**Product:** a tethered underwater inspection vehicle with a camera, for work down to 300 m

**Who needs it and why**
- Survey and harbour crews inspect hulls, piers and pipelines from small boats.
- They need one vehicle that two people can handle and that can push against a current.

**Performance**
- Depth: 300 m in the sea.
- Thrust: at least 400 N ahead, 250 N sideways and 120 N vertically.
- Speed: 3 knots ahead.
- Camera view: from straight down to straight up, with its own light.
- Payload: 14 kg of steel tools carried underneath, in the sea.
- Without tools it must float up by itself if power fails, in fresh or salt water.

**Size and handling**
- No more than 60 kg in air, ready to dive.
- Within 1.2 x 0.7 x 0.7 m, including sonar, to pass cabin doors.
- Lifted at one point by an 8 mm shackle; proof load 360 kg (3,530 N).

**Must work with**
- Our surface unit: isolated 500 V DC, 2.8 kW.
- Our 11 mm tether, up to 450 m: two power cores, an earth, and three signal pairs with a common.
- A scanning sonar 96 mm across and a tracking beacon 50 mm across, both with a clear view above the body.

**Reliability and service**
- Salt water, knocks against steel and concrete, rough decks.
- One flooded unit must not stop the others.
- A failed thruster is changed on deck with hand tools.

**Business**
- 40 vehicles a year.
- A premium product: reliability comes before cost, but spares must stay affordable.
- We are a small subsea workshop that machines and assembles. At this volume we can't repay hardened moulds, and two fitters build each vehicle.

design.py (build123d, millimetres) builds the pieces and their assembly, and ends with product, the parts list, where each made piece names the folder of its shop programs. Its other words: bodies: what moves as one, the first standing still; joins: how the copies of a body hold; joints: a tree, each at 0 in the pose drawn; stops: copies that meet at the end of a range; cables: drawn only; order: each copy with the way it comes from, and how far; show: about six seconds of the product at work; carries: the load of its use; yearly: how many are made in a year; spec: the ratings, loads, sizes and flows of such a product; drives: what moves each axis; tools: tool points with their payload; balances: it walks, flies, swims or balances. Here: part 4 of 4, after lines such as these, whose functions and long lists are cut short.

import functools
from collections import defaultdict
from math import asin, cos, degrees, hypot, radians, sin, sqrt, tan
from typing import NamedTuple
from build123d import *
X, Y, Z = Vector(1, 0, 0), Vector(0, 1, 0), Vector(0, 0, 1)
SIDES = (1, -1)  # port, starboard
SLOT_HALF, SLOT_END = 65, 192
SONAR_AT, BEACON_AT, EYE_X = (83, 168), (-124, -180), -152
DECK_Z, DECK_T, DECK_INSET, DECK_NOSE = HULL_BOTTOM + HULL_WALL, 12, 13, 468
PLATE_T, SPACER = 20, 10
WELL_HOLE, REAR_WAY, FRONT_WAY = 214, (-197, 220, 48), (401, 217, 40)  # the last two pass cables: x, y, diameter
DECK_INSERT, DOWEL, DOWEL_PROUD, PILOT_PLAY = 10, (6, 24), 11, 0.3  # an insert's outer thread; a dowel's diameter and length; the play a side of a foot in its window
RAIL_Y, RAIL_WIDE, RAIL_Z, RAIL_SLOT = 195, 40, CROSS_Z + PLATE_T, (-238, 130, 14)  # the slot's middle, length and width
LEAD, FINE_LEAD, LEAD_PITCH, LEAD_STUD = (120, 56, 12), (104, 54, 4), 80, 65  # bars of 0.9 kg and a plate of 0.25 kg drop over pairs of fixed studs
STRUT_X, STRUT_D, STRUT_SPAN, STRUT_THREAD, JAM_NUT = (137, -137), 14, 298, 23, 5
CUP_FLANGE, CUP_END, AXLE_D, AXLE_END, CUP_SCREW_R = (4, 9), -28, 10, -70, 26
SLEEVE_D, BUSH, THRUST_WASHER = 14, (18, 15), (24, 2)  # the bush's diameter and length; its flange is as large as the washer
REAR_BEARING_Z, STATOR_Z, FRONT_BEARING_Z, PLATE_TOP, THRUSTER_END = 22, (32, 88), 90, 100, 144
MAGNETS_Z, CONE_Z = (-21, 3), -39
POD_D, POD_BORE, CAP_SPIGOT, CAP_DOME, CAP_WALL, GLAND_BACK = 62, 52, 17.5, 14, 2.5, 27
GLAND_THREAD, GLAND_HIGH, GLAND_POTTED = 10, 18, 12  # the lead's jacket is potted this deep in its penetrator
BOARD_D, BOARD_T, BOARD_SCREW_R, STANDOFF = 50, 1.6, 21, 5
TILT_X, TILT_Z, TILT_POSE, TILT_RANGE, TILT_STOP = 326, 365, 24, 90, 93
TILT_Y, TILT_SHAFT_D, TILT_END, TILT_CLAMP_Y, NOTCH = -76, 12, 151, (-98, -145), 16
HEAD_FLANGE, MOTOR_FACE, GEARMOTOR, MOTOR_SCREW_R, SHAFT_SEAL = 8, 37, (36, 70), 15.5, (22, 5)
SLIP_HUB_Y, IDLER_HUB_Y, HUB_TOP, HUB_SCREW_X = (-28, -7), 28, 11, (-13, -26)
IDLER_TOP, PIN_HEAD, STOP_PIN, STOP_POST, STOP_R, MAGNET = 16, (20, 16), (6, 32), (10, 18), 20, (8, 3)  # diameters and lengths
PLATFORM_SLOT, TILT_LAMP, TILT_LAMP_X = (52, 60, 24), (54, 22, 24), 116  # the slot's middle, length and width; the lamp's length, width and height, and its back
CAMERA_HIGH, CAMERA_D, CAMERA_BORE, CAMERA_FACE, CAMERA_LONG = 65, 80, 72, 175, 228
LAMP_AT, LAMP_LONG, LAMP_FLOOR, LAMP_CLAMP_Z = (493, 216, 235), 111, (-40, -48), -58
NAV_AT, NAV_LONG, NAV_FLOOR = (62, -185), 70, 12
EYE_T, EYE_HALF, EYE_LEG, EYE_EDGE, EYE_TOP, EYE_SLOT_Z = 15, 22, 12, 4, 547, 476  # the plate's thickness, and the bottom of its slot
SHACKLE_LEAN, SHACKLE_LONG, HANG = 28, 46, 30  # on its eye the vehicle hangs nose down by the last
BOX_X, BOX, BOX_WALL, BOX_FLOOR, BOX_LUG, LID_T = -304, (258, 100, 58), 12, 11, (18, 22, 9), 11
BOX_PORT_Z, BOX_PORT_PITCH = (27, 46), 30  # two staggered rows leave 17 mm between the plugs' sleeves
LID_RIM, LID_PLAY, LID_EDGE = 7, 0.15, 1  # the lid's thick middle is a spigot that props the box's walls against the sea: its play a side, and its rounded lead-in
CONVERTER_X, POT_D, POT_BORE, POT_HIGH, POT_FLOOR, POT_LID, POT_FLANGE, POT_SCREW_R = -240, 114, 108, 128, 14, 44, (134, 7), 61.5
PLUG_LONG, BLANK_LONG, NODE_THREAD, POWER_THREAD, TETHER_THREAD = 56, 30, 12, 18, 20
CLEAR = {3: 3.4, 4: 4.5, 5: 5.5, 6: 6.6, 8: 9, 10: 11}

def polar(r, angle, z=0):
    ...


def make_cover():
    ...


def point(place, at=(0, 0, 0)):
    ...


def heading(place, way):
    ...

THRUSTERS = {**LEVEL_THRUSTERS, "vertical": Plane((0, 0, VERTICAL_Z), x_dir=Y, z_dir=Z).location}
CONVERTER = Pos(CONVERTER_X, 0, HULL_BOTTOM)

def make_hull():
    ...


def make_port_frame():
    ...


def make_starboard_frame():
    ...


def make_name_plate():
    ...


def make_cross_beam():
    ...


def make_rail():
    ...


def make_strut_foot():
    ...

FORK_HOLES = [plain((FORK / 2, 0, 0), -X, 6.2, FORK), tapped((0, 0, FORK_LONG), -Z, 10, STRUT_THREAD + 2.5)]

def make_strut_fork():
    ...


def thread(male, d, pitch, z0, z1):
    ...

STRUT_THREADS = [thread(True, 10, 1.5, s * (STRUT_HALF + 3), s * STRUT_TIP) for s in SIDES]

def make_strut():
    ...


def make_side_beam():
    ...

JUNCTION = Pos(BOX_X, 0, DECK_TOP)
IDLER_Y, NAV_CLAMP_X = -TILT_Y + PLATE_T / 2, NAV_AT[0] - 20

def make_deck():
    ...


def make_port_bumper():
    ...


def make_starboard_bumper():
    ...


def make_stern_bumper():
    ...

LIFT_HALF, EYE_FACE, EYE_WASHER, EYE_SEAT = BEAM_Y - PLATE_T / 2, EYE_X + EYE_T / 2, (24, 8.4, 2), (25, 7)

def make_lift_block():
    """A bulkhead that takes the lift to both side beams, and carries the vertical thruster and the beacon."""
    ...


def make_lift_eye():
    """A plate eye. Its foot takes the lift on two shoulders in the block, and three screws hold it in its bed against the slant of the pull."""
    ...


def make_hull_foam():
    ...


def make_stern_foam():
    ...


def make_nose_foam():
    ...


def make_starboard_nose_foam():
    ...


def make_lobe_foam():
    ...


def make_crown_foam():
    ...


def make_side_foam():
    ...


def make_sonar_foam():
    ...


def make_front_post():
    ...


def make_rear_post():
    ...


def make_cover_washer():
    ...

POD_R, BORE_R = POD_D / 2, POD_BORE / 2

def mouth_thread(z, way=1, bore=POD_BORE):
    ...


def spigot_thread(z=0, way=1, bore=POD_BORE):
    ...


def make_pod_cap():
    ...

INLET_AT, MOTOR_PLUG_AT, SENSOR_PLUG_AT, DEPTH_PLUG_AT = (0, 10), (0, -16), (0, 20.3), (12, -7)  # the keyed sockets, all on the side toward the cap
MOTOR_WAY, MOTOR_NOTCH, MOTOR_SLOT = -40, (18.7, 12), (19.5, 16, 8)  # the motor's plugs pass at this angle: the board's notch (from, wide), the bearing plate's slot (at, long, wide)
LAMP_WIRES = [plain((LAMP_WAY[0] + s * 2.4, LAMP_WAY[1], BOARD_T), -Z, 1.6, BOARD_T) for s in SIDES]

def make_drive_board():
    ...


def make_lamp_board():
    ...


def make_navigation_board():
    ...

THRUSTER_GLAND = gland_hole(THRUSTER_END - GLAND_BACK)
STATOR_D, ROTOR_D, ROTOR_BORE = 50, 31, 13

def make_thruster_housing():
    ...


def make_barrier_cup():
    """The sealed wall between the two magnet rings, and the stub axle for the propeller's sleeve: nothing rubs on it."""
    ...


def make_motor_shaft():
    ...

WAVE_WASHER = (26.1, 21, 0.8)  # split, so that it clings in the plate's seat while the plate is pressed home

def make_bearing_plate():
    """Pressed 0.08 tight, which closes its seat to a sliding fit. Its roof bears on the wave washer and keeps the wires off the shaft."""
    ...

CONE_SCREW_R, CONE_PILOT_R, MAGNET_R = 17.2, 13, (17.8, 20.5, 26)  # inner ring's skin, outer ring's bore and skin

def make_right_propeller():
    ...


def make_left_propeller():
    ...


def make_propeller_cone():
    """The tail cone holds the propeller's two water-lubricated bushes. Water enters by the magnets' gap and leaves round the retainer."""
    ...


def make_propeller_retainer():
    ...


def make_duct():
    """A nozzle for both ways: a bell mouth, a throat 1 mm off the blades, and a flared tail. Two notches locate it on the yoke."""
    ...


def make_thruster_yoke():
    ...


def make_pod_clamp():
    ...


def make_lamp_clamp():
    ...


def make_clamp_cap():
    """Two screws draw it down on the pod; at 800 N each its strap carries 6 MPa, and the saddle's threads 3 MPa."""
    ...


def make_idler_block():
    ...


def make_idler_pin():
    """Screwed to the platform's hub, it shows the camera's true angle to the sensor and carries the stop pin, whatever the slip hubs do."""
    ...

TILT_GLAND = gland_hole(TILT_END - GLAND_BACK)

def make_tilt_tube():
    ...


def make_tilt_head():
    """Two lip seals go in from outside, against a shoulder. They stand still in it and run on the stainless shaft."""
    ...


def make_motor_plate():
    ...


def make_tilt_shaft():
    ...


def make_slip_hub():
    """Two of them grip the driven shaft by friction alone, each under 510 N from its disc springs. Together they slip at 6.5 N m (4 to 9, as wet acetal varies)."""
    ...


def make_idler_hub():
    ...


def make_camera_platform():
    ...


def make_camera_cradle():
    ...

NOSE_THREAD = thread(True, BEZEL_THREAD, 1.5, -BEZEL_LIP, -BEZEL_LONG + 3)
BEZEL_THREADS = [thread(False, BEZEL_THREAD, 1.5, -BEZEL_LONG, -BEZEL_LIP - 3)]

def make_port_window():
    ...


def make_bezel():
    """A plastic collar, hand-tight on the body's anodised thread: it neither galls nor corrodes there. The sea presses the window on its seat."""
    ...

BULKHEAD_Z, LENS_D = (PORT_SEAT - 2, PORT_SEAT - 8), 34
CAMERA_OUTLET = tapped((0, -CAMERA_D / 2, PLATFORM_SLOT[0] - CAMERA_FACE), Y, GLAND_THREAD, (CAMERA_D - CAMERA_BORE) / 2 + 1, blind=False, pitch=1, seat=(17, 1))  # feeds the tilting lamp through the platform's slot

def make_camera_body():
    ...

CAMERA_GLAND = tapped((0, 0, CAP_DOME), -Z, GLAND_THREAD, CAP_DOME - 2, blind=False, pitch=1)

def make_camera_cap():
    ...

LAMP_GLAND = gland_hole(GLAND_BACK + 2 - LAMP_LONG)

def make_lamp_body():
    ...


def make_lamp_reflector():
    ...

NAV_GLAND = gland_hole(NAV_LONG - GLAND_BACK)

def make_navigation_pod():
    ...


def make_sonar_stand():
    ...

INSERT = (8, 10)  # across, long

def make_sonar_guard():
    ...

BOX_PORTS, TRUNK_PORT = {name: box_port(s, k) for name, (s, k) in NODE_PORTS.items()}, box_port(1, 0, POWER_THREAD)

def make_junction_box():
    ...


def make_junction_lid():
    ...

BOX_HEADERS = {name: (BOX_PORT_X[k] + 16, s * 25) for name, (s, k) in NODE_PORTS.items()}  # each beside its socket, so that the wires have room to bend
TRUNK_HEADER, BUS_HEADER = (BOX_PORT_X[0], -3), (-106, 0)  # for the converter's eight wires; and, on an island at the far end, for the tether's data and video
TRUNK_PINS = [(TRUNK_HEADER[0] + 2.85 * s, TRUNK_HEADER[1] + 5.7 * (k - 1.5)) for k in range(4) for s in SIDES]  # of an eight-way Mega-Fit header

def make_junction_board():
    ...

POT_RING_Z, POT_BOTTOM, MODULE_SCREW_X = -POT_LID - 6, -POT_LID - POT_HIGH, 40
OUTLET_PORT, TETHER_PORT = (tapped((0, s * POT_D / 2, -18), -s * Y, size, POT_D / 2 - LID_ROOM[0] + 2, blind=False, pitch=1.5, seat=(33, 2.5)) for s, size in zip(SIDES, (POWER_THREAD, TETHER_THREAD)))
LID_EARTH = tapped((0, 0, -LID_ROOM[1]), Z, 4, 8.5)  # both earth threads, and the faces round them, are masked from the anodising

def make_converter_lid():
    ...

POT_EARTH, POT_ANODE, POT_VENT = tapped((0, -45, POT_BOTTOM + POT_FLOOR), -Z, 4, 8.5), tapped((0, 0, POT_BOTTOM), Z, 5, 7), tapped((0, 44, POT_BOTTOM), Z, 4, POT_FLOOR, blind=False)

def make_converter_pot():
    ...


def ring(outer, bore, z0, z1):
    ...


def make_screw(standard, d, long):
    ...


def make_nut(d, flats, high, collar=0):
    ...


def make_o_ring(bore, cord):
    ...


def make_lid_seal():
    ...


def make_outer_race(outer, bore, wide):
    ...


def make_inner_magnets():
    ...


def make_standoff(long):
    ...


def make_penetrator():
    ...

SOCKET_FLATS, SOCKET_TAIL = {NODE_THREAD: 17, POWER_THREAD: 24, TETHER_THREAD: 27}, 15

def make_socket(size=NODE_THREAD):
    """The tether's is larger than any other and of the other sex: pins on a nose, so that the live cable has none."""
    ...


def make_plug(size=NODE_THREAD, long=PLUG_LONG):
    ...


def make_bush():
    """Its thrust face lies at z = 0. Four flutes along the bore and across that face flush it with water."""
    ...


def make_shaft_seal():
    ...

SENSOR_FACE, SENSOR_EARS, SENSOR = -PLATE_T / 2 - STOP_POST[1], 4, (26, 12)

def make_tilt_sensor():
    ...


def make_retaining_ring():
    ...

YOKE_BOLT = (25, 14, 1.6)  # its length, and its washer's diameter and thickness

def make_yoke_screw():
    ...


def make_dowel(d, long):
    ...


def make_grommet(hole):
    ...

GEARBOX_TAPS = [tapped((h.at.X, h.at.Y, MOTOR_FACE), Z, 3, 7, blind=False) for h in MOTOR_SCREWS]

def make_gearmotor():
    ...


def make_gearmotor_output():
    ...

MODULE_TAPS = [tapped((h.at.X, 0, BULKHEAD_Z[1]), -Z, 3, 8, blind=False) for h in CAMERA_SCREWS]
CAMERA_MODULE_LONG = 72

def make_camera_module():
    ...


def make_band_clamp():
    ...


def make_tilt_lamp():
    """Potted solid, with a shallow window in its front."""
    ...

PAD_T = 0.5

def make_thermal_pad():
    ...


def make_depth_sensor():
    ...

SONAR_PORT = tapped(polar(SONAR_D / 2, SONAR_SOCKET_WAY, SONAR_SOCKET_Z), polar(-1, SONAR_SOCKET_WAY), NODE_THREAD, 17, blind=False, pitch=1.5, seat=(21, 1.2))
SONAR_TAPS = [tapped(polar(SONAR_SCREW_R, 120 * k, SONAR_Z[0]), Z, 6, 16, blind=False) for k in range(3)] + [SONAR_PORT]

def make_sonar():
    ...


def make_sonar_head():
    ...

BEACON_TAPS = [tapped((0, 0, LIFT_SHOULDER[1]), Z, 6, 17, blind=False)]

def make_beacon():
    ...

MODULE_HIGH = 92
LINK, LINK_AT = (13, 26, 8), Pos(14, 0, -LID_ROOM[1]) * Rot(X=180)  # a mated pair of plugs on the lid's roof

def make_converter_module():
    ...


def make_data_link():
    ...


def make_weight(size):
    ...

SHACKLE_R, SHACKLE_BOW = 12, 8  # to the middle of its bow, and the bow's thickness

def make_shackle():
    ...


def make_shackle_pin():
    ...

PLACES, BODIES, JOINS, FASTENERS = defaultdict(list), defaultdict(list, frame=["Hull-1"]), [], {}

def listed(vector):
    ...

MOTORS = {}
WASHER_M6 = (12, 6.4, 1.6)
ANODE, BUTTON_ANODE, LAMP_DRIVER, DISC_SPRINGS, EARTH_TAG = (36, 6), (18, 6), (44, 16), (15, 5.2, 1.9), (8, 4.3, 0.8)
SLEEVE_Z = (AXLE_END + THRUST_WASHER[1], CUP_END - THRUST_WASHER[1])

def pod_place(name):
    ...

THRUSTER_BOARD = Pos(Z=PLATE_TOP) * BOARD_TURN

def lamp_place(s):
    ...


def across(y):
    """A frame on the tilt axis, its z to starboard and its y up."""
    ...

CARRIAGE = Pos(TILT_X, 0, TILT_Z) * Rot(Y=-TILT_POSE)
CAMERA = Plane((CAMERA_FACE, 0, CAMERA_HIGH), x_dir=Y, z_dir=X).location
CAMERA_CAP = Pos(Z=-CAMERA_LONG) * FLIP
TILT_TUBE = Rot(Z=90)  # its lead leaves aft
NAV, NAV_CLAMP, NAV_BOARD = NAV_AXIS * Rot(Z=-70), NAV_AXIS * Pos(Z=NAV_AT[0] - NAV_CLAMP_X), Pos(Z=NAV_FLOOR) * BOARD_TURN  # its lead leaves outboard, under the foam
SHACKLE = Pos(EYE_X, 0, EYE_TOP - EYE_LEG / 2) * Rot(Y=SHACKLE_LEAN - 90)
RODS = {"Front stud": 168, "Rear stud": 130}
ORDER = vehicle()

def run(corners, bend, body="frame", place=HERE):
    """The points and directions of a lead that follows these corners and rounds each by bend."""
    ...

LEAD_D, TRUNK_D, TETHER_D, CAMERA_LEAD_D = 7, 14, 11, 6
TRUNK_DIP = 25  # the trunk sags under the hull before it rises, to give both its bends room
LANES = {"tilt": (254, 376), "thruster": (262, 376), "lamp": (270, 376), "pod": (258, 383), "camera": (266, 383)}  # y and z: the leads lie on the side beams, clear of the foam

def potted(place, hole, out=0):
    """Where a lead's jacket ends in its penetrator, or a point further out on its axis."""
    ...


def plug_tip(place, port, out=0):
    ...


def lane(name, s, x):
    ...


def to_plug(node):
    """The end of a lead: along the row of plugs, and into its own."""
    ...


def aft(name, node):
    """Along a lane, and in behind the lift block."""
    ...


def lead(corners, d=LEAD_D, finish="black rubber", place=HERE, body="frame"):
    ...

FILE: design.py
def leads():
    out = []
    for s, side in zip(SIDES, ("port", "starboard")):
        root, rise, end = potted(pod_place("rear " + side), THRUSTER_GLAND), (REAR_WAY[0] - 8, s * (REAR_WAY[1] + 6)), to_plug(f"rear {side} thruster")
        out.append(lead([root, root + Z * 22, (*rise, 279), (*rise, end[0].Z), *end]))
        root, rise = potted(pod_place("front " + side), THRUSTER_GLAND), (FRONT_WAY[0] - 7, s * (FRONT_WAY[1] - 6))
        out.append(lead([root, (root.X, root.Y, 274), (*rise, 274), (*rise, LANES["thruster"][1]), lane("thruster", s, 345), *aft("thruster", f"front {side} thruster")]))
        root = potted(lamp_place(s), LAMP_GLAND)
        out.append(lead([root, (root.X, root.Y, LANES["lamp"][1]), lane("lamp", s, 360), *aft("lamp", side + " lamp")]))
    tube = across(TILT_Y) * TILT_TUBE
    out.append(lead([potted(tube, TILT_GLAND), potted(tube, TILT_GLAND, 38), lane("tilt", -1, 240), *aft("tilt", "tilt drive")]))
    root = point(across(IDLER_Y), Z * (SENSOR_FACE - SENSOR[1]))
    out.append(lead([root, root + Y * 50, lane("tilt", 1, 305), *aft("tilt", "tilt sensor")]))
    out.append(lead([potted(NAV, NAV_GLAND), potted(NAV, NAV_GLAND, 40), lane("pod", -1, -40), *aft("pod", "navigation pod")]))
    out.append(lead([plug_tip(Pos(SONAR_AT), SONAR_PORT), plug_tip(Pos(SONAR_AT), SONAR_PORT, 14), (-45, LANES["pod"][0], 410), lane("pod", 1, -110), *aft("pod", "sonar")]))
    pod = pod_place("vertical")
    out.append(lead([potted(pod, THRUSTER_GLAND), potted(pod, THRUSTER_GLAND, 24), potted(pod, THRUSTER_GLAND, 46) - Z * 32, (-118, -131, 412), (-170, -150, 400), (-205, -150, 365), *to_plug("vertical thruster")]))
    rise = (REAR_WAY[0] + 5, REAR_WAY[1] - 6)
    feed, box = plug_tip(CONVERTER, OUTLET_PORT), plug_tip(JUNCTION, TRUNK_PORT)
    out.append(lead([feed, feed + Y * 12, (*rise, feed.Z - TRUNK_DIP), (*rise, 368), box + Y * 20, box], TRUNK_D))

    # The camera's lead loops beside the camera, untied, and enters the hull just over the tilt axis; full tilt takes 27 mm out of the loop
    root, turn, over = potted(CAMERA * CAMERA_CAP, CAMERA_GLAND), potted(CAMERA * CAMERA_CAP, CAMERA_GLAND, 32), TILT_Z + 21
    loop = run([root, turn, turn + Y * 48, (-55, 48, CAMERA_HIGH + 8), (-32, 48, 130), (20, 48, 130), (20, 48, 75)], 3 * CAMERA_LEAD_D, "camera", CARRIAGE)
    fixed = run([(TILT_X, SLOT_HALF + 3, over), (TILT_X, 200, over), lane("camera", 1, 312), *aft("camera", "camera")], 3 * CAMERA_LEAD_D)
    out.append({"d": CAMERA_LEAD_D, "finish": "orange rubber", "through": loop + fixed})
    root, low = potted(CAMERA, CAMERA_OUTLET), HUB_TOP - 15
    out.append(lead([root, (root.X, 0, low), (TILT_LAMP_X, 0, low)], 4, place=CARRIAGE, body="camera"))

    # The tether rises beside the lifting eye, loops, and enters the braided grip that is shackled to the eye
    feed, grip, hatch = plug_tip(CONVERTER, TETHER_PORT), Vector(-150, 0, 614), -187
    down = (rise[0], -rise[1])
    tether = run([feed, feed - Y * 12, (*down, feed.Z), (*down, 428), (hatch, -55, 428), (hatch, 0, 428), (hatch, 0, 478)], 36)
    tether += [["frame", [-215, 4, 532], [-0.72, 0.16, 0.67]]]
    tether += [["frame", listed(Vector(-240, 52, z) + polar(40, a)), listed(polar(1, a - 90, climb))] for a, z, climb in ((215, 566, 0.2), (150, 566, -0.1), (75, 560, -0.1), (0, 560, 0.1))]
    tether += [["frame", [-197, 4, 576], [0.1, -0.85, 0.5]]]
    out.append({"d": TETHER_D, "finish": "#d8c27a rubber", "through": tether})
    pin = point(SHACKLE, Z * SHACKLE_LONG)
    out.append({"d": 14, "finish": "#3a3426 rubber", "through": [["frame", listed(pin + (-4, 0, 9)), [0.6, 0, 0.8]], ["frame", listed(grip), [0.8, 0, 0.6]], ["frame", [-38, 0, 731], [0.55, 0, 0.83]]]})
    return out


PAIR_D, WIRE_D, HEAVY_D, LINK_D, PIN_PITCH = 2.6, 2, 3, 4, 3  # a twisted pair of 0.5 mm2, a motor wire, a wire of 2.5 mm2, seven cores in a 600 V sleeve


def inlet(board, gland):
    """A lead's three pairs (48 V twice, and the bus) loop up into the cap and down into their plug. Gland: its height over the board."""
    for k in (-1, 0, 1):
        lay = polar(1.55, 90 - 120 * k)
        y, z, x = lay.X, gland + lay.Y, INLET_AT[0] + k * PIN_PITCH
        yield lead([(-BORE_R, y, z), (-17, y, z), (-17, y, gland + 22), (x, INLET_AT[1], gland + 22), (x, INLET_AT[1], 0)], PAIR_D, "red rubber", board)


def motor_wires(board, root, below):
    """Three phases and the sensors' ribbon rise through the board's notch, and loop down into their two plugs."""
    ends = [(MOTOR_PLUG_AT[0] + k * PIN_PITCH, MOTOR_PLUG_AT[1], 26) for k in (-1, 0, 1)] + [(*SENSOR_PLUG_AT, 36)]
    for k, (x, y, top) in enumerate(ends):
        aside = polar(2.2 * k - 3.3, MOTOR_WAY + 90)
        way = polar(20.5, MOTOR_WAY) + aside
        start = [polar(root, MOTOR_WAY, -below) + aside] + [way - Z * (below - 4)] * (root < 20)
        yield lead([*start, way + Z * top, (x, y, top), (x, y, 0)], WIRE_D, "black rubber", board)

def tails():
    """The wires inside the housings, from each penetrator or socket to a keyed plug, and on to what the board runs."""
    out, face = [], STANDOFF + BOARD_T
    for place in map(pod_place, THRUSTERS):
        board = place * THRUSTER_BOARD * Pos(Z=face)
        out += [*inlet(board, THRUSTER_GLAND.at.Z - PLATE_TOP - face), *motor_wires(board, 20.5, PLATE_TOP + face - STATOR_Z[1])]
    top = MOTOR_FACE + GEARMOTOR[1] + face
    board = across(TILT_Y) * Pos(Z=top)
    out += [*inlet(board, TILT_GLAND.at.Z - top), *motor_wires(board, GEARMOTOR[0] / 2 - 0.3, face + 8)]
    board = NAV * NAV_BOARD * Pos(Z=face)
    out += [*inlet(board, NAV_GLAND.at.Z - NAV_FLOOR - face), lead([(0, 0, -face), (0, 0, 18), (*DEPTH_PLUG_AT, 18), (*DEPTH_PLUG_AT, 0)], WIRE_D, place=board)]
    for place in map(lamp_place, SIDES):
        out.append(lead([(0, BORE_R, LAMP_GLAND.at.Z), (0, 0, LAMP_GLAND.at.Z), (0, 0, LAMP_FLOOR[1] - LAMP_DRIVER[1])], 5, "red rubber", place))
        out += [lead([(h.at.X, h.at.Y, LAMP_FLOOR[1]), (h.at.X, h.at.Y, LAMP_FLOOR[0] + PAD_T)], 2.3, "red rubber", place) for h in LAMP_WIRES]

    def coil(t):
        back, front = -CAMERA_LONG - CAP_DOME + 4, BULKHEAD_Z[1] - CAMERA_MODULE_LONG
        return point(CARRIAGE * CAMERA, polar(20 * sin(radians(180 * t)) ** 2, 1080 * t, back + (front - back) * t))

    out.append({"d": 3, "finish": "red rubber", "through": [["camera", listed(coil(k / 18)), listed((coil(k / 18 + 0.001) - coil(k / 18 - 0.001)).normalized())] for k in range(19)]})

    # The tilting lamp's feed, with its fuse in the line, joins the camera's supply at the module
    outlet = CAMERA_OUTLET.at.Z
    out.append(lead([(0, -CAMERA_BORE / 2, outlet), (0, -14, outlet), (0, -14, BULKHEAD_Z[1] - CAMERA_MODULE_LONG)], PAIR_D, "red rubber", CARRIAGE * CAMERA, "camera"))

    top, loop = BOX_FLOOR + face, BOX_PORT_Z[1]
    for name, port in BOX_PORTS.items():  # twisted pairs
        root, (x, y) = port.at + port.way * SOCKET_TAIL, BOX_HEADERS[name]
        out.append(lead([root, (root.X, y, root.Z), *[(root.X, y, loop)] * (root.Z < loop), (x, y, loop), (x, y, top)], PAIR_D, "red rubber", JUNCTION))
    root = TRUNK_PORT.at + TRUNK_PORT.way * SOCKET_TAIL
    fan = [(k - 1.5) * HEAVY_D for k in range(4)]
    bundle = [(dx, row) for row in (0, HEAVY_D) for dx in (fan[2], fan[1], fan[3], fan[0])]  # two tails on each of the four power contacts
    for (dx, row), pin in zip(bundle, TRUNK_PINS):
        start, high = root + (dx, 0, -1 - row), loop + HEAVY_D - row
        out.append(lead([start, start - Y * (9 + row), (start.X, start.Y - 9 - row, high), (*pin, high), (*pin, top)], HEAVY_D, "red rubber", JUNCTION))
    start, high = root + (-5, 0, 4), BOX[2] + LID_RIM - LID_T - LINK_D
    out.append(lead([start, start - Y * 12, (start.X - 14, start.Y - 12, high), (50, 0, high), (*BUS_HEADER, high), (*BUS_HEADER, top)], LINK_D, "blue rubber", JUNCTION))

    module, link = POT_BOTTOM + POT_FLOOR + MODULE_HIGH, point(LINK_AT, Z * LINK[2] / 2)
    for s, port, wires in ((1, OUTLET_PORT, bundle), (-1, TETHER_PORT, bundle[:2])):
        root = port.at + port.way * (port.seat[1] + SOCKET_TAIL)
        for dx, row in wires:
            x, start, back, down = s * 20 + dx, root + (dx, 0, -1.5 - row), s * (row - 14), s * (26 + row)
            out.append(lead([start, start - Y * 6 * s, (x, back, start.Z), (x, back, row - 45), (x, down, row - 45), (x, down, module)], HEAVY_D, "red rubber", CONVERTER))
        start, end = root + (5, 0, 4.5), link + Y * s * LINK[1] / 2  # the tether's three pairs and their common pass from socket to socket, on the side away from the 500 V wires
        out.append(lead([start, start - Y * 5 * s, end + Y * 5 * s, end], LINK_D, "blue rubber", CONVERTER))
    lid, pot = (h.at - h.way * (EARTH_TAG[2] + 4) for h in (LID_EARTH, POT_EARTH))
    out.append(lead([root - Z * 6, (0, -2, root.Z - 6), lid - Y * 2], 2.5, "green rubber", CONVERTER))  # the tether's earth core, and the bond from lid to pot
    return out + [lead([lid + Y * 2, (0, 2, -32), (0, 34, -32), (0, 34, -56), (0, pot.Y, -56), pot], 2.5, "green rubber", CONVERTER)]


def copies(piece, shape):
    return [at * shape for at in PLACES[piece]]


if __name__ == "__main__":
    assembly = Compound(children=[
        *copies("Hull", make_hull()),  # Hull
        *copies("Rear grommet", make_grommet(REAR_WAY[2])),  # Rear grommet
        *copies("Front grommet", make_grommet(FRONT_WAY[2])),  # Front grommet
        *copies("Deck", make_deck()),  # Deck
        *copies("Deck insert", ring(DECK_INSERT, 6, -DECK_T, 0)),  # Deck insert
        *copies("Strut foot", make_strut_foot()),  # Strut foot
        *copies("Side beam", make_side_beam()),  # Side beam
        *copies("Washer M6", ring(*WASHER_M6[:2], 0, WASHER_M6[2])),  # Washer M6
        *copies("Large washer M8", ring(*EYE_WASHER[:2], 0, EYE_WASHER[2])),  # Large washer M8
        *copies("Lift block", make_lift_block()),  # Lift block
        *copies("Lift eye", make_lift_eye()),  # Lift eye
        *copies("Beacon", make_beacon()),  # Beacon
        *copies("Sonar stand", make_sonar_stand()),  # Sonar stand
        *copies("Sonar", make_sonar()),  # Sonar
        *copies("Sonar head", make_sonar_head()),  # Sonar head
        *copies("Socket", make_socket()),  # Socket
        *copies("Port bumper", make_port_bumper()),  # Port bumper
        *copies("Starboard bumper", make_starboard_bumper()),  # Starboard bumper
        *copies("Stern bumper", make_stern_bumper()),  # Stern bumper
        *copies("Lock nut M5", make_nut(5, 8, 4.7, 1.5)),  # Lock nut M5
        *copies("Converter pot", make_converter_pot()),  # Converter pot
        *copies("Converter module", make_converter_module()),  # Converter module
        *copies("Earth tag", ring(*EARTH_TAG[:2], 0, EARTH_TAG[2])),  # Earth tag
        *copies("Converter lid", make_converter_lid()),  # Converter lid
        *copies("O-ring 104x2", make_o_ring(104, 2)),  # O-ring 104x2
        *copies("Power socket", make_socket(POWER_THREAD)),  # Power socket
        *copies("Tether socket", make_socket(TETHER_THREAD)),  # Tether socket
        *copies("Data link", make_data_link()),  # Data link
        *copies("Vent screw", make_screw("ISO7380", 4, 8)),  # Vent screw
        *copies("Anode", ring(ANODE[0], CLEAR[5], 0, ANODE[1])),  # Anode
        *copies("Lamp clamp", make_lamp_clamp()),  # Lamp clamp
        *copies("Dowel", make_dowel(*DOWEL)),  # Dowel
        *copies("Lamp body", make_lamp_body()),  # Lamp body
        *copies("Thermal pad", make_thermal_pad()),  # Thermal pad
        *copies("Lamp board", make_lamp_board()),  # Lamp board
        *copies("Lamp reflector", make_lamp_reflector()),  # Lamp reflector
        *copies("Port window", make_port_window()),  # Port window
        *copies("O-ring 62x2", make_o_ring(62, 2)),  # O-ring 62x2
        *copies("Bezel", make_bezel()),  # Bezel
        *copies("Lamp driver", ring(LAMP_DRIVER[0], 0, -LAMP_DRIVER[1], 0)),  # Lamp driver
        *copies("Penetrator", make_penetrator()),  # Penetrator
        *copies("Pod cap", make_pod_cap()),  # Pod cap
        *copies("O-ring 52x2", make_o_ring(52, 2)),  # O-ring 52x2
        *copies("Button anode", ring(BUTTON_ANODE[0], CLEAR[4], 0, BUTTON_ANODE[1])),  # Button anode
        *copies("Clamp cap", make_clamp_cap()),  # Clamp cap
        *copies("Thruster housing", make_thruster_housing()),  # Thruster housing
        *copies("Stator", ring(STATOR_D, ROTOR_D + 1, *STATOR_Z)),  # Stator
        *copies("Motor shaft", make_motor_shaft()),  # Motor shaft
        *copies("Rotor", ring(ROTOR_D, ROTOR_BORE, STATOR_Z[0] + 1, STATOR_Z[1] - 1)),  # Rotor
        *copies("Bearing 6000 outer ring", make_outer_race(26, 15.7, 8)),  # Bearing 6000 outer ring
        *copies("Bearing 6000 inner ring", ring(15.1, 10, 0, 8)),  # Bearing 6000 inner ring
        *copies("Wave washer", ring(*WAVE_WASHER[:2], 0, WAVE_WASHER[2])),  # Wave washer
        *copies("Bearing plate", make_bearing_plate()),  # Bearing plate
        *copies("Inner magnet ring", make_inner_magnets()),  # Inner magnet ring
        *copies("Barrier cup", make_barrier_cup()),  # Barrier cup
        *copies("O-ring 40x2", make_o_ring(40, 2)),  # O-ring 40x2
        *copies("Standoff", make_standoff(STANDOFF)),  # Standoff
        *copies("Drive board", make_drive_board()),  # Drive board
        *copies("Thruster yoke", make_thruster_yoke()),  # Thruster yoke
        *copies("Retaining ring", make_retaining_ring()),  # Retaining ring
        *copies("Duct", make_duct()),  # Duct
        *copies("Thrust washer", ring(THRUST_WASHER[0], AXLE_D, 0, THRUST_WASHER[1])),  # Thrust washer
        *copies("Axle sleeve", ring(SLEEVE_D, AXLE_D, *SLEEVE_Z)),  # Axle sleeve
        *copies("Propeller cone", make_propeller_cone()),  # Propeller cone
        *copies("Propeller bush", make_bush()),  # Propeller bush
        *copies("Right propeller", make_right_propeller()),  # Right propeller
        *copies("Outer magnet ring", ring(2 * MAGNET_R[2], 2 * MAGNET_R[1], *MAGNETS_Z)),  # Outer magnet ring
        *copies("Propeller retainer", make_propeller_retainer()),  # Propeller retainer
        *copies("Yoke screw", make_yoke_screw()),  # Yoke screw
        *copies("Left propeller", make_left_propeller()),  # Left propeller
        *copies("Port frame", make_port_frame()),  # Port frame
        *copies("Name plate", make_name_plate()),  # Name plate
        *copies("Spacer", ring(14, 6.4, 0, SPACER)),  # Spacer
        *copies("Starboard frame", make_starboard_frame()),  # Starboard frame
        *copies("Strut", make_strut()),  # Strut
        *copies("Thin nut M10", make_nut(10, 16, JAM_NUT)),  # Thin nut M10
        *copies("Strut fork", make_strut_fork()),  # Strut fork
        *copies("Lock nut M6", make_nut(6, 10, 5.2, 1.8)),  # Lock nut M6
        *copies("Rail", make_rail()),  # Rail
        *copies("Cross beam", make_cross_beam()),  # Cross beam
        *copies("Lead stud", ring(6, 0, -LEAD_STUD, 0)),  # Lead stud
        *copies("Trim weight", make_weight(LEAD)),  # Trim weight
        *copies("Fine weight", make_weight(FINE_LEAD)),  # Fine weight
        *copies("Pod clamp", make_pod_clamp()),  # Pod clamp
        *copies("Tilt head", make_tilt_head()),  # Tilt head
        *copies("Motor plate", make_motor_plate()),  # Motor plate
        *copies("Gearmotor", make_gearmotor()),  # Gearmotor
        *copies("Gearmotor output", make_gearmotor_output()),  # Gearmotor output
        *copies("Tilt shaft", make_tilt_shaft()),  # Tilt shaft
        *copies("Bearing 6801 outer ring", make_outer_race(21, 15.4, 5)),  # Bearing 6801 outer ring
        *copies("Bearing 6801 inner ring", ring(14.9, 12, 0, 5)),  # Bearing 6801 inner ring
        *copies("Shaft seal", make_shaft_seal()),  # Shaft seal
        *copies("Long standoff", make_standoff(GEARMOTOR[1] + STANDOFF)),  # Long standoff
        *copies("Tilt tube", make_tilt_tube()),  # Tilt tube
        *copies("Camera platform", make_camera_platform()),  # Camera platform
        *copies("Slip hub", make_slip_hub()),  # Slip hub
        *copies("Idler hub", make_idler_hub()),  # Idler hub
        *copies("Camera cradle", make_camera_cradle()),  # Camera cradle
        *copies("Camera body", make_camera_body()),  # Camera body
        *copies("Camera module", make_camera_module()),  # Camera module
        *copies("Camera cap", make_camera_cap()),  # Camera cap
        *copies("O-ring 72x2", make_o_ring(72, 2)),  # O-ring 72x2
        *copies("Band clamp", make_band_clamp()),  # Band clamp
        *copies("Tilt lamp", make_tilt_lamp()),  # Tilt lamp
        *copies("Idler block", make_idler_block()),  # Idler block
        *copies("Idler pin", make_idler_pin()),  # Idler pin
        *copies("Sensor magnet", ring(MAGNET[0], 0, 0, MAGNET[1])),  # Sensor magnet
        *copies("Stop pin", make_dowel(*STOP_PIN)),  # Stop pin
        *copies("Stop post", ring(STOP_POST[0], 5.2, 0, STOP_POST[1])),  # Stop post
        *copies("Tilt sensor", make_tilt_sensor()),  # Tilt sensor
        *copies("Disc springs", ring(*DISC_SPRINGS[:2], 0, DISC_SPRINGS[2])),  # Disc springs
        *copies("Navigation pod", make_navigation_pod()),  # Navigation pod
        *copies("Depth sensor", make_depth_sensor()),  # Depth sensor
        *copies("Navigation board", make_navigation_board()),  # Navigation board
        *copies("Junction box", make_junction_box()),  # Junction box
        *copies("Junction board", make_junction_board()),  # Junction board
        *copies("Lid seal", make_lid_seal()),  # Lid seal
        *copies("Junction lid", make_junction_lid()),  # Junction lid
        *copies("Plug", make_plug()),  # Plug
        *copies("Blanking plug", make_plug(long=BLANK_LONG)),  # Blanking plug
        *copies("Power plug", make_plug(POWER_THREAD)),  # Power plug
        *copies("Tether plug", make_plug(TETHER_THREAD)),  # Tether plug
        *copies("Front stud", ring(6, 0, -RODS["Front stud"], 0)),  # Front stud
        *copies("Rear stud", ring(6, 0, -RODS["Rear stud"], 0)),  # Rear stud
        *copies("Hull foam", make_hull_foam()),  # Hull foam
        *copies("Sonar guard", make_sonar_guard()),  # Sonar guard
        *copies("Insert", ring(INSERT[0], 6, 0, INSERT[1])),  # Insert
        *copies("Stern foam", make_stern_foam()),  # Stern foam
        *copies("Nose foam", make_nose_foam()),  # Nose foam
        *copies("Starboard nose foam", make_starboard_nose_foam()),  # Starboard nose foam
        *copies("Lobe foam", make_lobe_foam()),  # Lobe foam
        *copies("Crown foam", make_crown_foam()),  # Crown foam
        *copies("Side foam", make_side_foam()),  # Side foam
        *copies("Sonar foam", make_sonar_foam()),  # Sonar foam
        *copies("Front post", make_front_post()),  # Front post
        *copies("Cover washer", make_cover_washer()),  # Cover washer
        *copies("Rear post", make_rear_post()),  # Rear post
        *copies("Cover", make_cover()),  # Cover
        *copies("Shackle", make_shackle()),  # Shackle
        *copies("Shackle pin", make_shackle_pin()),  # Shackle pin
        *copies("Countersunk screw M3x12", make_screw("ISO10642", 3, 12)),  # Countersunk screw M3x12
        *copies("Countersunk screw M3x20", make_screw("ISO10642", 3, 20)),  # Countersunk screw M3x20
        *copies("Countersunk screw M5x20", make_screw("ISO10642", 5, 20)),  # Countersunk screw M5x20
        *copies("Countersunk screw M5x45", make_screw("ISO10642", 5, 45)),  # Countersunk screw M5x45
        *copies("Countersunk screw M6x25", make_screw("ISO10642", 6, 25)),  # Countersunk screw M6x25
        *copies("Countersunk screw M6x30", make_screw("ISO10642", 6, 30)),  # Countersunk screw M6x30
        *copies("Countersunk screw M6x35", make_screw("ISO10642", 6, 35)),  # Countersunk screw M6x35
        *copies("Countersunk screw M6x40", make_screw("ISO10642", 6, 40)),  # Countersunk screw M6x40
        *copies("Countersunk screw M6x50", make_screw("ISO10642", 6, 50)),  # Countersunk screw M6x50
        *copies("Countersunk screw M6x80", make_screw("ISO10642", 6, 80)),  # Countersunk screw M6x80
        *copies("Countersunk screw M6x90", make_screw("ISO10642", 6, 90)),  # Countersunk screw M6x90
        *copies("Set screw M5x5", make_screw("ISO4026", 5, 5)),  # Set screw M5x5
        *copies("Set screw M6x12", make_screw("ISO4026", 6, 12)),  # Set screw M6x12
        *copies("Cap screw M3x10", make_screw("ISO4762", 3, 10)),  # Cap screw M3x10
        *copies("Cap screw M3x16", make_screw("ISO4762", 3, 16)),  # Cap screw M3x16
        *copies("Cap screw M4x8", make_screw("ISO4762", 4, 8)),  # Cap screw M4x8
        *copies("Cap screw M4x10", make_screw("ISO4762", 4, 10)),  # Cap screw M4x10
        *copies("Cap screw M4x16", make_screw("ISO4762", 4, 16)),  # Cap screw M4x16
        *copies("Cap screw M4x30", make_screw("ISO4762", 4, 30)),  # Cap screw M4x30
        *copies("Cap screw M5x12", make_screw("ISO4762", 5, 12)),  # Cap screw M5x12
        *copies("Cap screw M5x30", make_screw("ISO4762", 5, 30)),  # Cap screw M5x30
        *copies("Cap screw M5x35", make_screw("ISO4762", 5, 35)),  # Cap screw M5x35
        *copies("Cap screw M6x20", make_screw("ISO4762", 6, 20)),  # Cap screw M6x20
        *copies("Cap screw M6x35", make_screw("ISO4762", 6, 35)),  # Cap screw M6x35
        *copies("Cap screw M6x40", make_screw("ISO4762", 6, 40)),  # Cap screw M6x40
        *copies("Cap screw M6x75", make_screw("ISO4762", 6, 75)),  # Cap screw M6x75
        *copies("Button screw M3x5", make_screw("ISO7380", 3, 5)),  # Button screw M3x5
        *copies("Button screw M3x8", make_screw("ISO7380", 3, 8)),  # Button screw M3x8
        *copies("Button screw M4x12", make_screw("ISO7380", 4, 12)),  # Button screw M4x12
        *copies("Button screw M5x20", make_screw("ISO7380", 5, 20)),  # Button screw M5x20
        *copies("Button screw M6x20", make_screw("ISO7380", 6, 20)),  # Button screw M6x20
        *copies("Button screw M6x50", make_screw("ISO7380", 6, 50)),  # Button screw M6x50
        *copies("Button screw M8x35", make_screw("ISO7380", 8, 35)),  # Button screw M8x35
    ])


def made(material, finish, *names, **more):
    return {name: {"folder": name.lower().replace(" ", "_"), "material": material, "finish": finish, **more} for name in names}


def bought(name, material, finish, grams, *threads, **more):
    return {"bought": name, "material": material, "finish": finish, "grams": grams, **({"threads": list(threads)} if threads else {}), **more}


def taps(holes):
    return [{"male": False, "d": h.d, "pitch": h.pitch, "from": listed(h.mouth.position), "to": listed(h.at + h.way * h.depth)} for h in holes if h.pitch]


def socket_threads(size):
    return thread(True, size, 1.5, 0, -SOCKET_TAIL), thread(True, size + 2, 1, 6, 18)


def sleeve_thread(size):
    return thread(False, size + 2, 1, 6.5, 18)


ALUMINIUM, ACETAL, A4, ANODISED = "aluminium 6061-T6", "acetal (POM)", "stainless steel 316", "#1c1c1e anodised aluminium"
FRAME_WHITE, HULL_RED = "#dcdcd2 plastic", "#c8161c plastic"
STAINLESS = {"material": A4, "finish": "stainless steel"}
GEARMOTOR_NAME = "planetary gear motor 36 mm, brushless 48 V 15 W, 410:1, bears 9 N m for moments, with Hall sensors and keyed plugs"
MOTOR_NAME = "frameless brushless motor 50 x 56, 48 V 300 W, 1500 rpm, class H, with Hall sensors, thermistor and keyed plugs"  # 23 kPa in its gap at 1.9 N m; the water takes its 105 W of loss through the housing
COUPLING_NAME = "magnet coupling, two rings of 12 N45 magnets on steel, potted, slips at 6 N m"  # 110 kPa of shear on 38 x 24
SONAR_NAME = "scanning sonar head 675 kHz, 20 to 72 V 10 W, RS-485, 300 m"
PROPELLERS = [name + " propeller" for name in THRUSTERS]


def thrust(*turns):
    return dict(zip(PROPELLERS, turns))


product = {
    "name": "Inspection ROV, 300 m class",
    "yearly": 40,
    "pieces": {
        **made("PP", FRAME_WHITE, "Port frame", "Starboard frame", "Cross beam", "Rail", "Side beam", "Deck"),
        **made(ACETAL, FRAME_WHITE, "Lamp clamp"),
        **made("PP", "black plastic", "Duct", "Thruster yoke", "Lift block", "Sonar stand"),
        **made("PP", HULL_RED, "Hull"),
        **made("PP", "#f5c93a plastic", "Cover"),
        **made("foam", "#b0141a plastic", "Hull foam", "Stern foam", "Nose foam", "Starboard nose foam", "Lobe foam", "Crown foam", "Side foam", "Sonar foam"),  # cross-linked closed-cell PVC of the subsea grade HCP 50: 250 kg/m3, rated for 300 m, crushing at 500
        **made("rubber EPDM", "black rubber", "Port bumper", "Starboard bumper", "Stern bumper"),
        **made(ACETAL, "black plastic", "Strut foot", "Pod clamp", "Clamp cap", "Idler block", "Slip hub", "Idler hub", "Front post", "Rear post"),
        **made(ACETAL, "black plastic", "Strut fork", threads=taps(FORK_HOLES)),
        **made(ACETAL, "white plastic", "Propeller cone"),
        **made(ACETAL, "#9c9e9c plastic", "Camera platform", "Camera cradle"),
        **made("PA12", HULL_RED, "Right propeller", "Left propeller"),
        **made("PA12", "#ddd6c8 plastic", "Sonar guard"),
        **made("acrylic", "clear", "Port window"),
        **made("aluminium 5052-H32", "#3a3d42 anodised aluminium", "Name plate"),
        **made(A4, "stainless steel", "Lift eye", "Cover washer", "Motor shaft", "Tilt shaft", "Idler pin", "Propeller retainer"),
        **made(ALUMINIUM, "anodised aluminium", "Strut", threads=STRUT_THREADS),
        **made("titanium grade 2", "titanium", "Barrier cup"),
        **made(ALUMINIUM, "aluminium", "Bearing plate", "Motor plate", "Lamp reflector"),
        **made(ALUMINIUM, ANODISED, "Junction box", "Junction lid", "Converter pot", "Converter lid"),
        **made(ALUMINIUM, ANODISED, "Thruster housing", threads=[mouth_thread(THRUSTER_END)]),
        **made(ALUMINIUM, ANODISED, "Pod cap", threads=[spigot_thread()]),
        **made(ALUMINIUM, ANODISED, "Tilt tube", threads=[mouth_thread(HEAD_FLANGE, -1), mouth_thread(TILT_END)]),
        **made(ALUMINIUM, ANODISED, "Tilt head", threads=[spigot_thread(HEAD_FLANGE, -1)]),
        **made(ALUMINIUM, ANODISED, "Navigation pod", threads=[mouth_thread(NAV_LONG)]),
        **made(ALUMINIUM, ANODISED, "Lamp body", threads=[NOSE_THREAD, mouth_thread(-LAMP_LONG, -1)]),
        **made(ALUMINIUM, ANODISED, "Camera body", threads=[NOSE_THREAD, mouth_thread(-CAMERA_LONG, -1, CAMERA_BORE)]),
        **made(ALUMINIUM, ANODISED, "Camera cap", threads=[spigot_thread(bore=CAMERA_BORE)]),
        **made(ACETAL, "black plastic", "Bezel", threads=BEZEL_THREADS),
        **made("FR4", "green", "Drive board", "Navigation board", "Junction board"),
        **made("FR4", "white", "Lamp board"),
        "Stator": bought(MOTOR_NAME, "copper", "copper", 460),
        "Rotor": bought(MOTOR_NAME, "steel", "steel", 245),
        "Inner magnet ring": bought(COUPLING_NAME, "steel", "nickel", 165),
        "Outer magnet ring": bought(COUPLING_NAME, "magnet", "black plastic", 125),
        "Gearmotor": bought(GEARMOTOR_NAME, "steel", "steel", 380, *taps(GEARBOX_TAPS)),
        "Gearmotor output": bought(GEARMOTOR_NAME, "steel", "steel", 12),
        **{f"Bearing {size} {race} ring": {"bought": f"BEARING {size}"} for size in (6000, 6801) for race in ("outer", "inner")},
        **{name: {"bought": "ORING " + name.split()[1], "material": "rubber NBR"} for name in PLACES if name.startswith("O-ring")},
        "Lid seal": bought("O-ring 195 x 2 NBR", "rubber NBR", "black rubber", 2.4),
        "Shaft seal": bought("high-pressure rotary shaft seal 12 x 22 x 5, FKM with a stainless spring, 40 bar at slow speed", "rubber FKM", "black rubber", 2.5),
        "Vent screw": bought("sealing button screw M4x8 with an O-ring under its head", A4, "stainless steel", 1.3, thread(True, 4, 0.7, 0, -8)),
        "Propeller bush": bought("fluted flanged bush 14 x 18 x 15 for running in water, PEEK compound, PV 1.3 MPa m/s dry", "PPS-GF40", "#2f2f33 plastic", 2.6),  # 140 N at 1500 rpm: 0.6 MPa x 1.5 m/s on its flushed flange
        "Axle sleeve": bought("ground alumina shaft sleeve 10 x 14 x 38", "ceramic", "white plastic", 11),
        "Thrust washer": bought("lapped alumina thrust washer 10 x 24 x 2", "ceramic", "white plastic", 2.9),
        "Tilt sensor": bought("potted magnetic absolute angle sensor, 360 degrees, 12 to 55 V, RS-485, 300 m, with moulded lead", ACETAL, "black plastic", 14),
        "Sensor magnet": bought("diametral disc magnet 8 x 3, sealed in plastic", "magnet", "black plastic", 1),
        "Camera module": bought("colour camera module, 1/2 inch CCD, 3.8 mm lens, 91 degrees, twisted-pair video, 12 to 55 V 3 W, with keyed plug", "ABS", "black plastic", 160, *taps(MODULE_TAPS)),
        "Tilt lamp": bought("potted LED lamp 54 x 22 x 24, 12 to 55 V 15 W, folds back at 70 C, 300 m, with lead", ALUMINIUM, ANODISED, 65),
        "Lamp driver": bought("potted LED driver, 48 V in, 900 mA out, dimmed over RS-485, folds back at 70 C, with keyed plug", "ABS", "black plastic", 22),
        "Depth sensor": bought("pressure sensor 0 to 35 bar, I2C, M10x1 with seal", A4, "stainless steel", 22, thread(True, 10, 1, 0, -NAV_FLOOR)),
        "Converter module": bought("isolated DC-DC converter 500 V to 48 V 3600 W, conduction cooled, with input fuse and keyed plugs", ALUMINIUM, "aluminium", 1150),
        "Sonar": bought(SONAR_NAME, ALUMINIUM, ANODISED, 1750, *taps(SONAR_TAPS)),
        "Sonar head": bought(SONAR_NAME, "PVC", "#27609c plastic", 450),
        "Beacon": bought("acoustic tracking beacon with its own battery, 300 m", ACETAL, "black plastic", 360, *taps(BEACON_TAPS)),
        "Penetrator": bought("potted cable penetrator M10x1 with face seal, for leads to 7.5, 300 m", A4, "stainless steel", 13, thread(True, GLAND_THREAD, 1, 0, -4)),
        "Socket": bought("subsea bulkhead connector, 6 contacts of 15 A, 300 V, M12x1.5 with face seal", A4, "stainless steel", 28, *socket_threads(NODE_THREAD)),
        "Plug": bought("subsea cable plug, 6 pins, keyed, with locking sleeve M14x1", "PA6", "black plastic", 16, sleeve_thread(NODE_THREAD)),
        "Blanking plug": bought("subsea dummy plug, with locking sleeve M14x1", "PA6", "black plastic", 8, sleeve_thread(NODE_THREAD)),
        "Power socket": bought("subsea bulkhead connector for 48 V, 4 contacts of 40 A and 7 of 5 A, rated 600 V, M18x1.5 with face seal", A4, "stainless steel", 68, *socket_threads(POWER_THREAD)),
        "Power plug": bought("subsea cable plug for 48 V, 11 pins, rated 600 V, keyed, with locking sleeve M20x1", "PA6", "black plastic", 42, sleeve_thread(POWER_THREAD)),
        "Tether socket": bought("subsea bulkhead connector for 600 V, 2 pins of 10 A, a leading earth pin and 7 of 5 A, M20x1.5 with face seal", A4, "stainless steel", 90, *socket_threads(TETHER_THREAD)),
        "Tether plug": bought("subsea cable plug for 600 V, 10 shrouded contacts, keyed, with locking sleeve M22x1", "PA6", "black plastic", 50, sleeve_thread(TETHER_THREAD)),
        "Data link": bought("keyed wire-to-wire plug and receptacle, 8 ways, 600 V 5 A, in a self-adhesive holder", "PA6", "black plastic", 4),
        "Earth tag": bought("ring terminal M4 for 1.5 mm2", "copper", "tin", 0.3),
        "Rear grommet": bought("open grommet for a 48 hole in a 3 wall", "rubber EPDM", "black rubber", 6),
        "Front grommet": bought("open grommet for a 40 hole in a 3 wall", "rubber EPDM", "black rubber", 5),
        "Wave washer": bought("split wave spring for a 26 mm bearing bore, 1.6 high, 40 N at 0.8", "spring steel", "steel", 0.4, flexible=True),
        "Retaining ring": bought("plain circlip without lugs for a 60 shaft, 1.2 thick", A4, "stainless steel", 5, flexible=True),
        "Disc springs": bought("two disc springs 15 x 5.2 x 0.8 in series, 2.3 high, 510 N at 1.9", A4, "stainless steel", 2),
        "Button anode": bought("zinc button anode 18 x 6", "zinc", "zinc", 10),

        "Standoff": bought("hex standoff M3 x 5, male-female", "brass C360", "brass", 1, thread(True, 3, 0.5, 0, -6), thread(False, 3, 0.5, STANDOFF, STANDOFF - 4.2)),
        "Long standoff": bought("hex standoff M3 x 75, male-female", "brass C360", "brass", 13, thread(True, 3, 0.5, 0, -6), thread(False, 3, 0.5, GEARMOTOR[1] + STANDOFF, GEARMOTOR[1] + STANDOFF - 4.2)),
        "Insert": bought("knurled heat-set insert M6 x 10", "brass C360", "brass", 2, thread(False, 6, 1, 0, INSERT[1])),
        "Deck insert": bought("threaded insert M6 in M10 x 12, self-locking", A4, "stainless steel", 4, thread(True, DECK_INSERT, 1.5, 0, -DECK_T), thread(False, 6, 1, 0, -DECK_T)),
        "Yoke screw": bought("cap screw M6x25 with a captive washer and a locking patch", A4, "stainless steel", 9, thread(True, 6, 1, 0, YOKE_BOLT[2] - YOKE_BOLT[0])),
        "Dowel": {"bought": "ISO2338 6x24", **STAINLESS},
        "Stop pin": {"bought": "ISO2338 6x32", **STAINLESS},
        "Stop post": bought("spacer 5.2 x 10 x 18", A4, "stainless steel", 8),
        "Thermal pad": bought("die-cut thermal pad 50 x 0.5, insulating, 5 W/mK", "silicone", "grey rubber", 3),
        "Washer M6": {"bought": "ISO7089 M6", **STAINLESS},
        "Large washer M8": bought("large washer ISO 7093 M8, 8.4 x 24 x 2", A4, "stainless steel", 6.3),
        "Spacer": bought("spacer 6.4 x 14 x 10", "PA6", "white plastic", 1.4),
        "Band clamp": bought("worm-drive band clamp 12 mm, 80 to 100", A4, "stainless steel", 32, flexible=True),
        "Anode": bought("zinc disc anode 36 x 6", "zinc", "zinc", 42),
        "Trim weight": bought("lead ballast bar 0.9 kg, coated", "lead", "#55585c paint", 890),
        "Fine weight": bought("lead ballast plate 0.25 kg, coated", "lead", "#55585c paint", 240),
        "Shackle": bought("long D shackle 8 mm", A4, "stainless steel", 55, {"male": False, "d": 8, "pitch": 1.25, "from": [4 - SHACKLE_R, 0, SHACKLE_LONG], "to": [-4 - SHACKLE_R, 0, SHACKLE_LONG]}),
        "Shackle pin": bought("screw pin of the 8 mm shackle", A4, "stainless steel", 18, thread(True, 8, 1.25, -2 * SHACKLE_R, -2 * SHACKLE_R - 8)),
        **{f"Lock nut M{d}": {"bought": f"ISO7040 M{d}", **STAINLESS} for d in (5, 6)},
        "Thin nut M10": {"bought": "ISO4035 M10", **STAINLESS},
        **{name: {"bought": f"ROD M6x{long}", **STAINLESS} for name, long in {**RODS, "Lead stud": LEAD_STUD}.items()},
        **{name: {"bought": f"{standard} {name.split()[-1]}", **STAINLESS} for name, (standard, d, long) in FASTENERS.items()},
    },
    "bodies": dict(BODIES),
    "joins": JOINS,
    "joints": [
        *[{"name": name + " propeller", "type": "hinge", "on": "frame", "moves": name + " propeller", "at": listed(place.position), "axis": listed(heading(place, Z))} for name, place in THRUSTERS.items()],
        {"name": "camera tilt", "type": "hinge", "on": "frame", "moves": "camera", "at": [TILT_X, 0, TILT_Z], "axis": [0, -1, 0], "range": [-TILT_STOP - TILT_POSE, TILT_STOP - TILT_POSE]},
    ],
    "stops": [{"joint": "camera tilt", "at": s * TILT_STOP - TILT_POSE, "between": ["Stop pin-1", f"Stop post-{k}"]} for k, s in enumerate(SIDES, 1)],
    "drives": [
        *[{"joint": name + " propeller", "by": pair, "rated": 1.9, "peak": 2.5, "speed": 9000} for name, pair in MOTORS.items()],
        {"joint": "camera tilt", "by": ["Gearmotor-1", "Gearmotor output-1"], "rated": 3, "peak": 4.5, "speed": 25},
    ],
    "tools": [{"on": "Camera body-1", "at": listed(point(CARRIAGE * CAMERA)), "payload_kg": 0.3}, {"on": "Rail-1", "at": [0, 0, RAIL_Z], "payload_kg": 14}],
    "balances": True,
    # Rails. 500 V DC, 5.6 A: from the surface unit down the tether to the converter's starboard socket, the only M20 one; its plug fits nothing else.
    #   The surface unit holds the stop button, the thruster enable and the insulation monitor; stop and monitor open this rail, which cuts every
    #   drive. Nodes also stop when the bus falls silent. The tether's earth core is bolted to bare metal in the converter's lid and bonded on to
    #   its pot, the only housing with 500 V in it.
    # 48 V, isolated, on two pairs of 4 mm2: from the converter's port socket to the junction board. Rated running takes 45 A, and every peak at once
    #   with both tools 70 A; the converter gives 75 A, the plugs bear 80 A and the board's header 92 A. The hub reads the trunk's shunt, and
    #   within 20 ms scales the thrusters' commands to 48 A in all. A chopper on that board burns the thrusters' braking energy above 54 V.
    # Data. The tether's control, auxiliary and video pairs and their common cross the converter's lid by the data link, and run on in the trunk, all
    #   insulated for 600 V, to an island on the junction board. There each pair has fusible resistors, a clamp to the common, and its own
    #   isolator or transformer. Only a bleed resistor of 1 Mohm, rated 3 kV, joins the island to the 48 V side.
    # Each node takes 48 V through its own fuse on that board, and an RS-485 pair from its own fault-protected port of the hub, by one lead and
    # one keyed plug; a flooded node is shut out and the others run on. The camera's pair carries its video to the board's line driver:
    #   five thrusters, 8.5 A each, 12 A peak, 15 A fuses: a drive board in each pod runs the three phases, reads the Hall sensors, the winding's
    #   thermistor and the rail's voltage, and limits the current by its shunt;
    #   tilt, 0.4 A: the same drive board, which takes the camera's angle from the tilt sensor's node; two lamps, 0.7 A each: driver and LED board;
    #   camera 0.1 A, and on its lead the tilting lamp, 0.3 A, behind a 0.8 A fuse in the camera; sonar 0.2 A, tilt sensor 0.02 A, navigation pod 0.05 A (compass, gyro, pitch, roll and depth); all on 2 A fuses;
    #   two spare ports for tools, 4 A each on 5 A fuses. They and the sonar share the auxiliary pair, away from the thrusters' commands.
    # 12 V, 5 V and 3.3 V, under 0.4 A: made on each board for its gate drivers and logic. There are no brakes and no fans: the water
    #   cools motors, lamps and converter through their housings. The beacon has its own battery. The fuse lights are read with the lid off.
    # The propellers run unguarded in their ducts, so the thruster enable stays off on deck, and the tether's surface plug is locked away before hands go near them.
    "cables": leads() + tails(),
    "order": ORDER,
    "show": [
        {"move": {**thrust(0, 0, 0, 0, -1080), "camera tilt": -TILT_POSE}, "seconds": 1.3},
        {"light": True, "seconds": 0.3},
        {"move": {**thrust(1080, -1080, -1080, 1080, -1440), "camera tilt": -TILT_RANGE - TILT_POSE}, "seconds": 1.8},
        {"move": {**thrust(2160, 0, -2160, 0, -1440), "camera tilt": TILT_RANGE - TILT_POSE}, "seconds": 2},
        {"move": {**thrust(2160, 0, -2160, 0, 0), "camera tilt": 0}, "seconds": 1.2},
    ],
    "carries": [{"on": ["Cross beam-1", "Cross beam-2"], "newtons": 140}],
    # With its foam, leads and 11 kg of trim lead it weighs 68.4 kg and displaces 68.9 litres: it rises with 5 N in fresh water and 22 N in the sea, level within
    # a degree, its buoyancy 76 mm over its weight. With the lead off it weighs 57.5 kg and lifts 12.2 kg in the sea, which is what 14 kg of steel tools weigh there
    "spec": {
        "size": [1000, 600, None], "grams": 60000, "volts": 500, "watts": 2800, "ip": 68,
        "loads": [
            *[{"on": f"Thruster housing-{k}", "newtons": 140, "way": listed(heading(place, Z))} for k, place in enumerate(THRUSTERS.values(), 1)],  # full thrust
            {"on": "Lift eye-1", "newtons": 3530, "way": listed(heading(Rot(Y=-HANG), Z)), "at": [EYE_X, 0, EYE_TOP - EYE_LEG]},  # the proof lift of 360 kg
        ],
    },
}
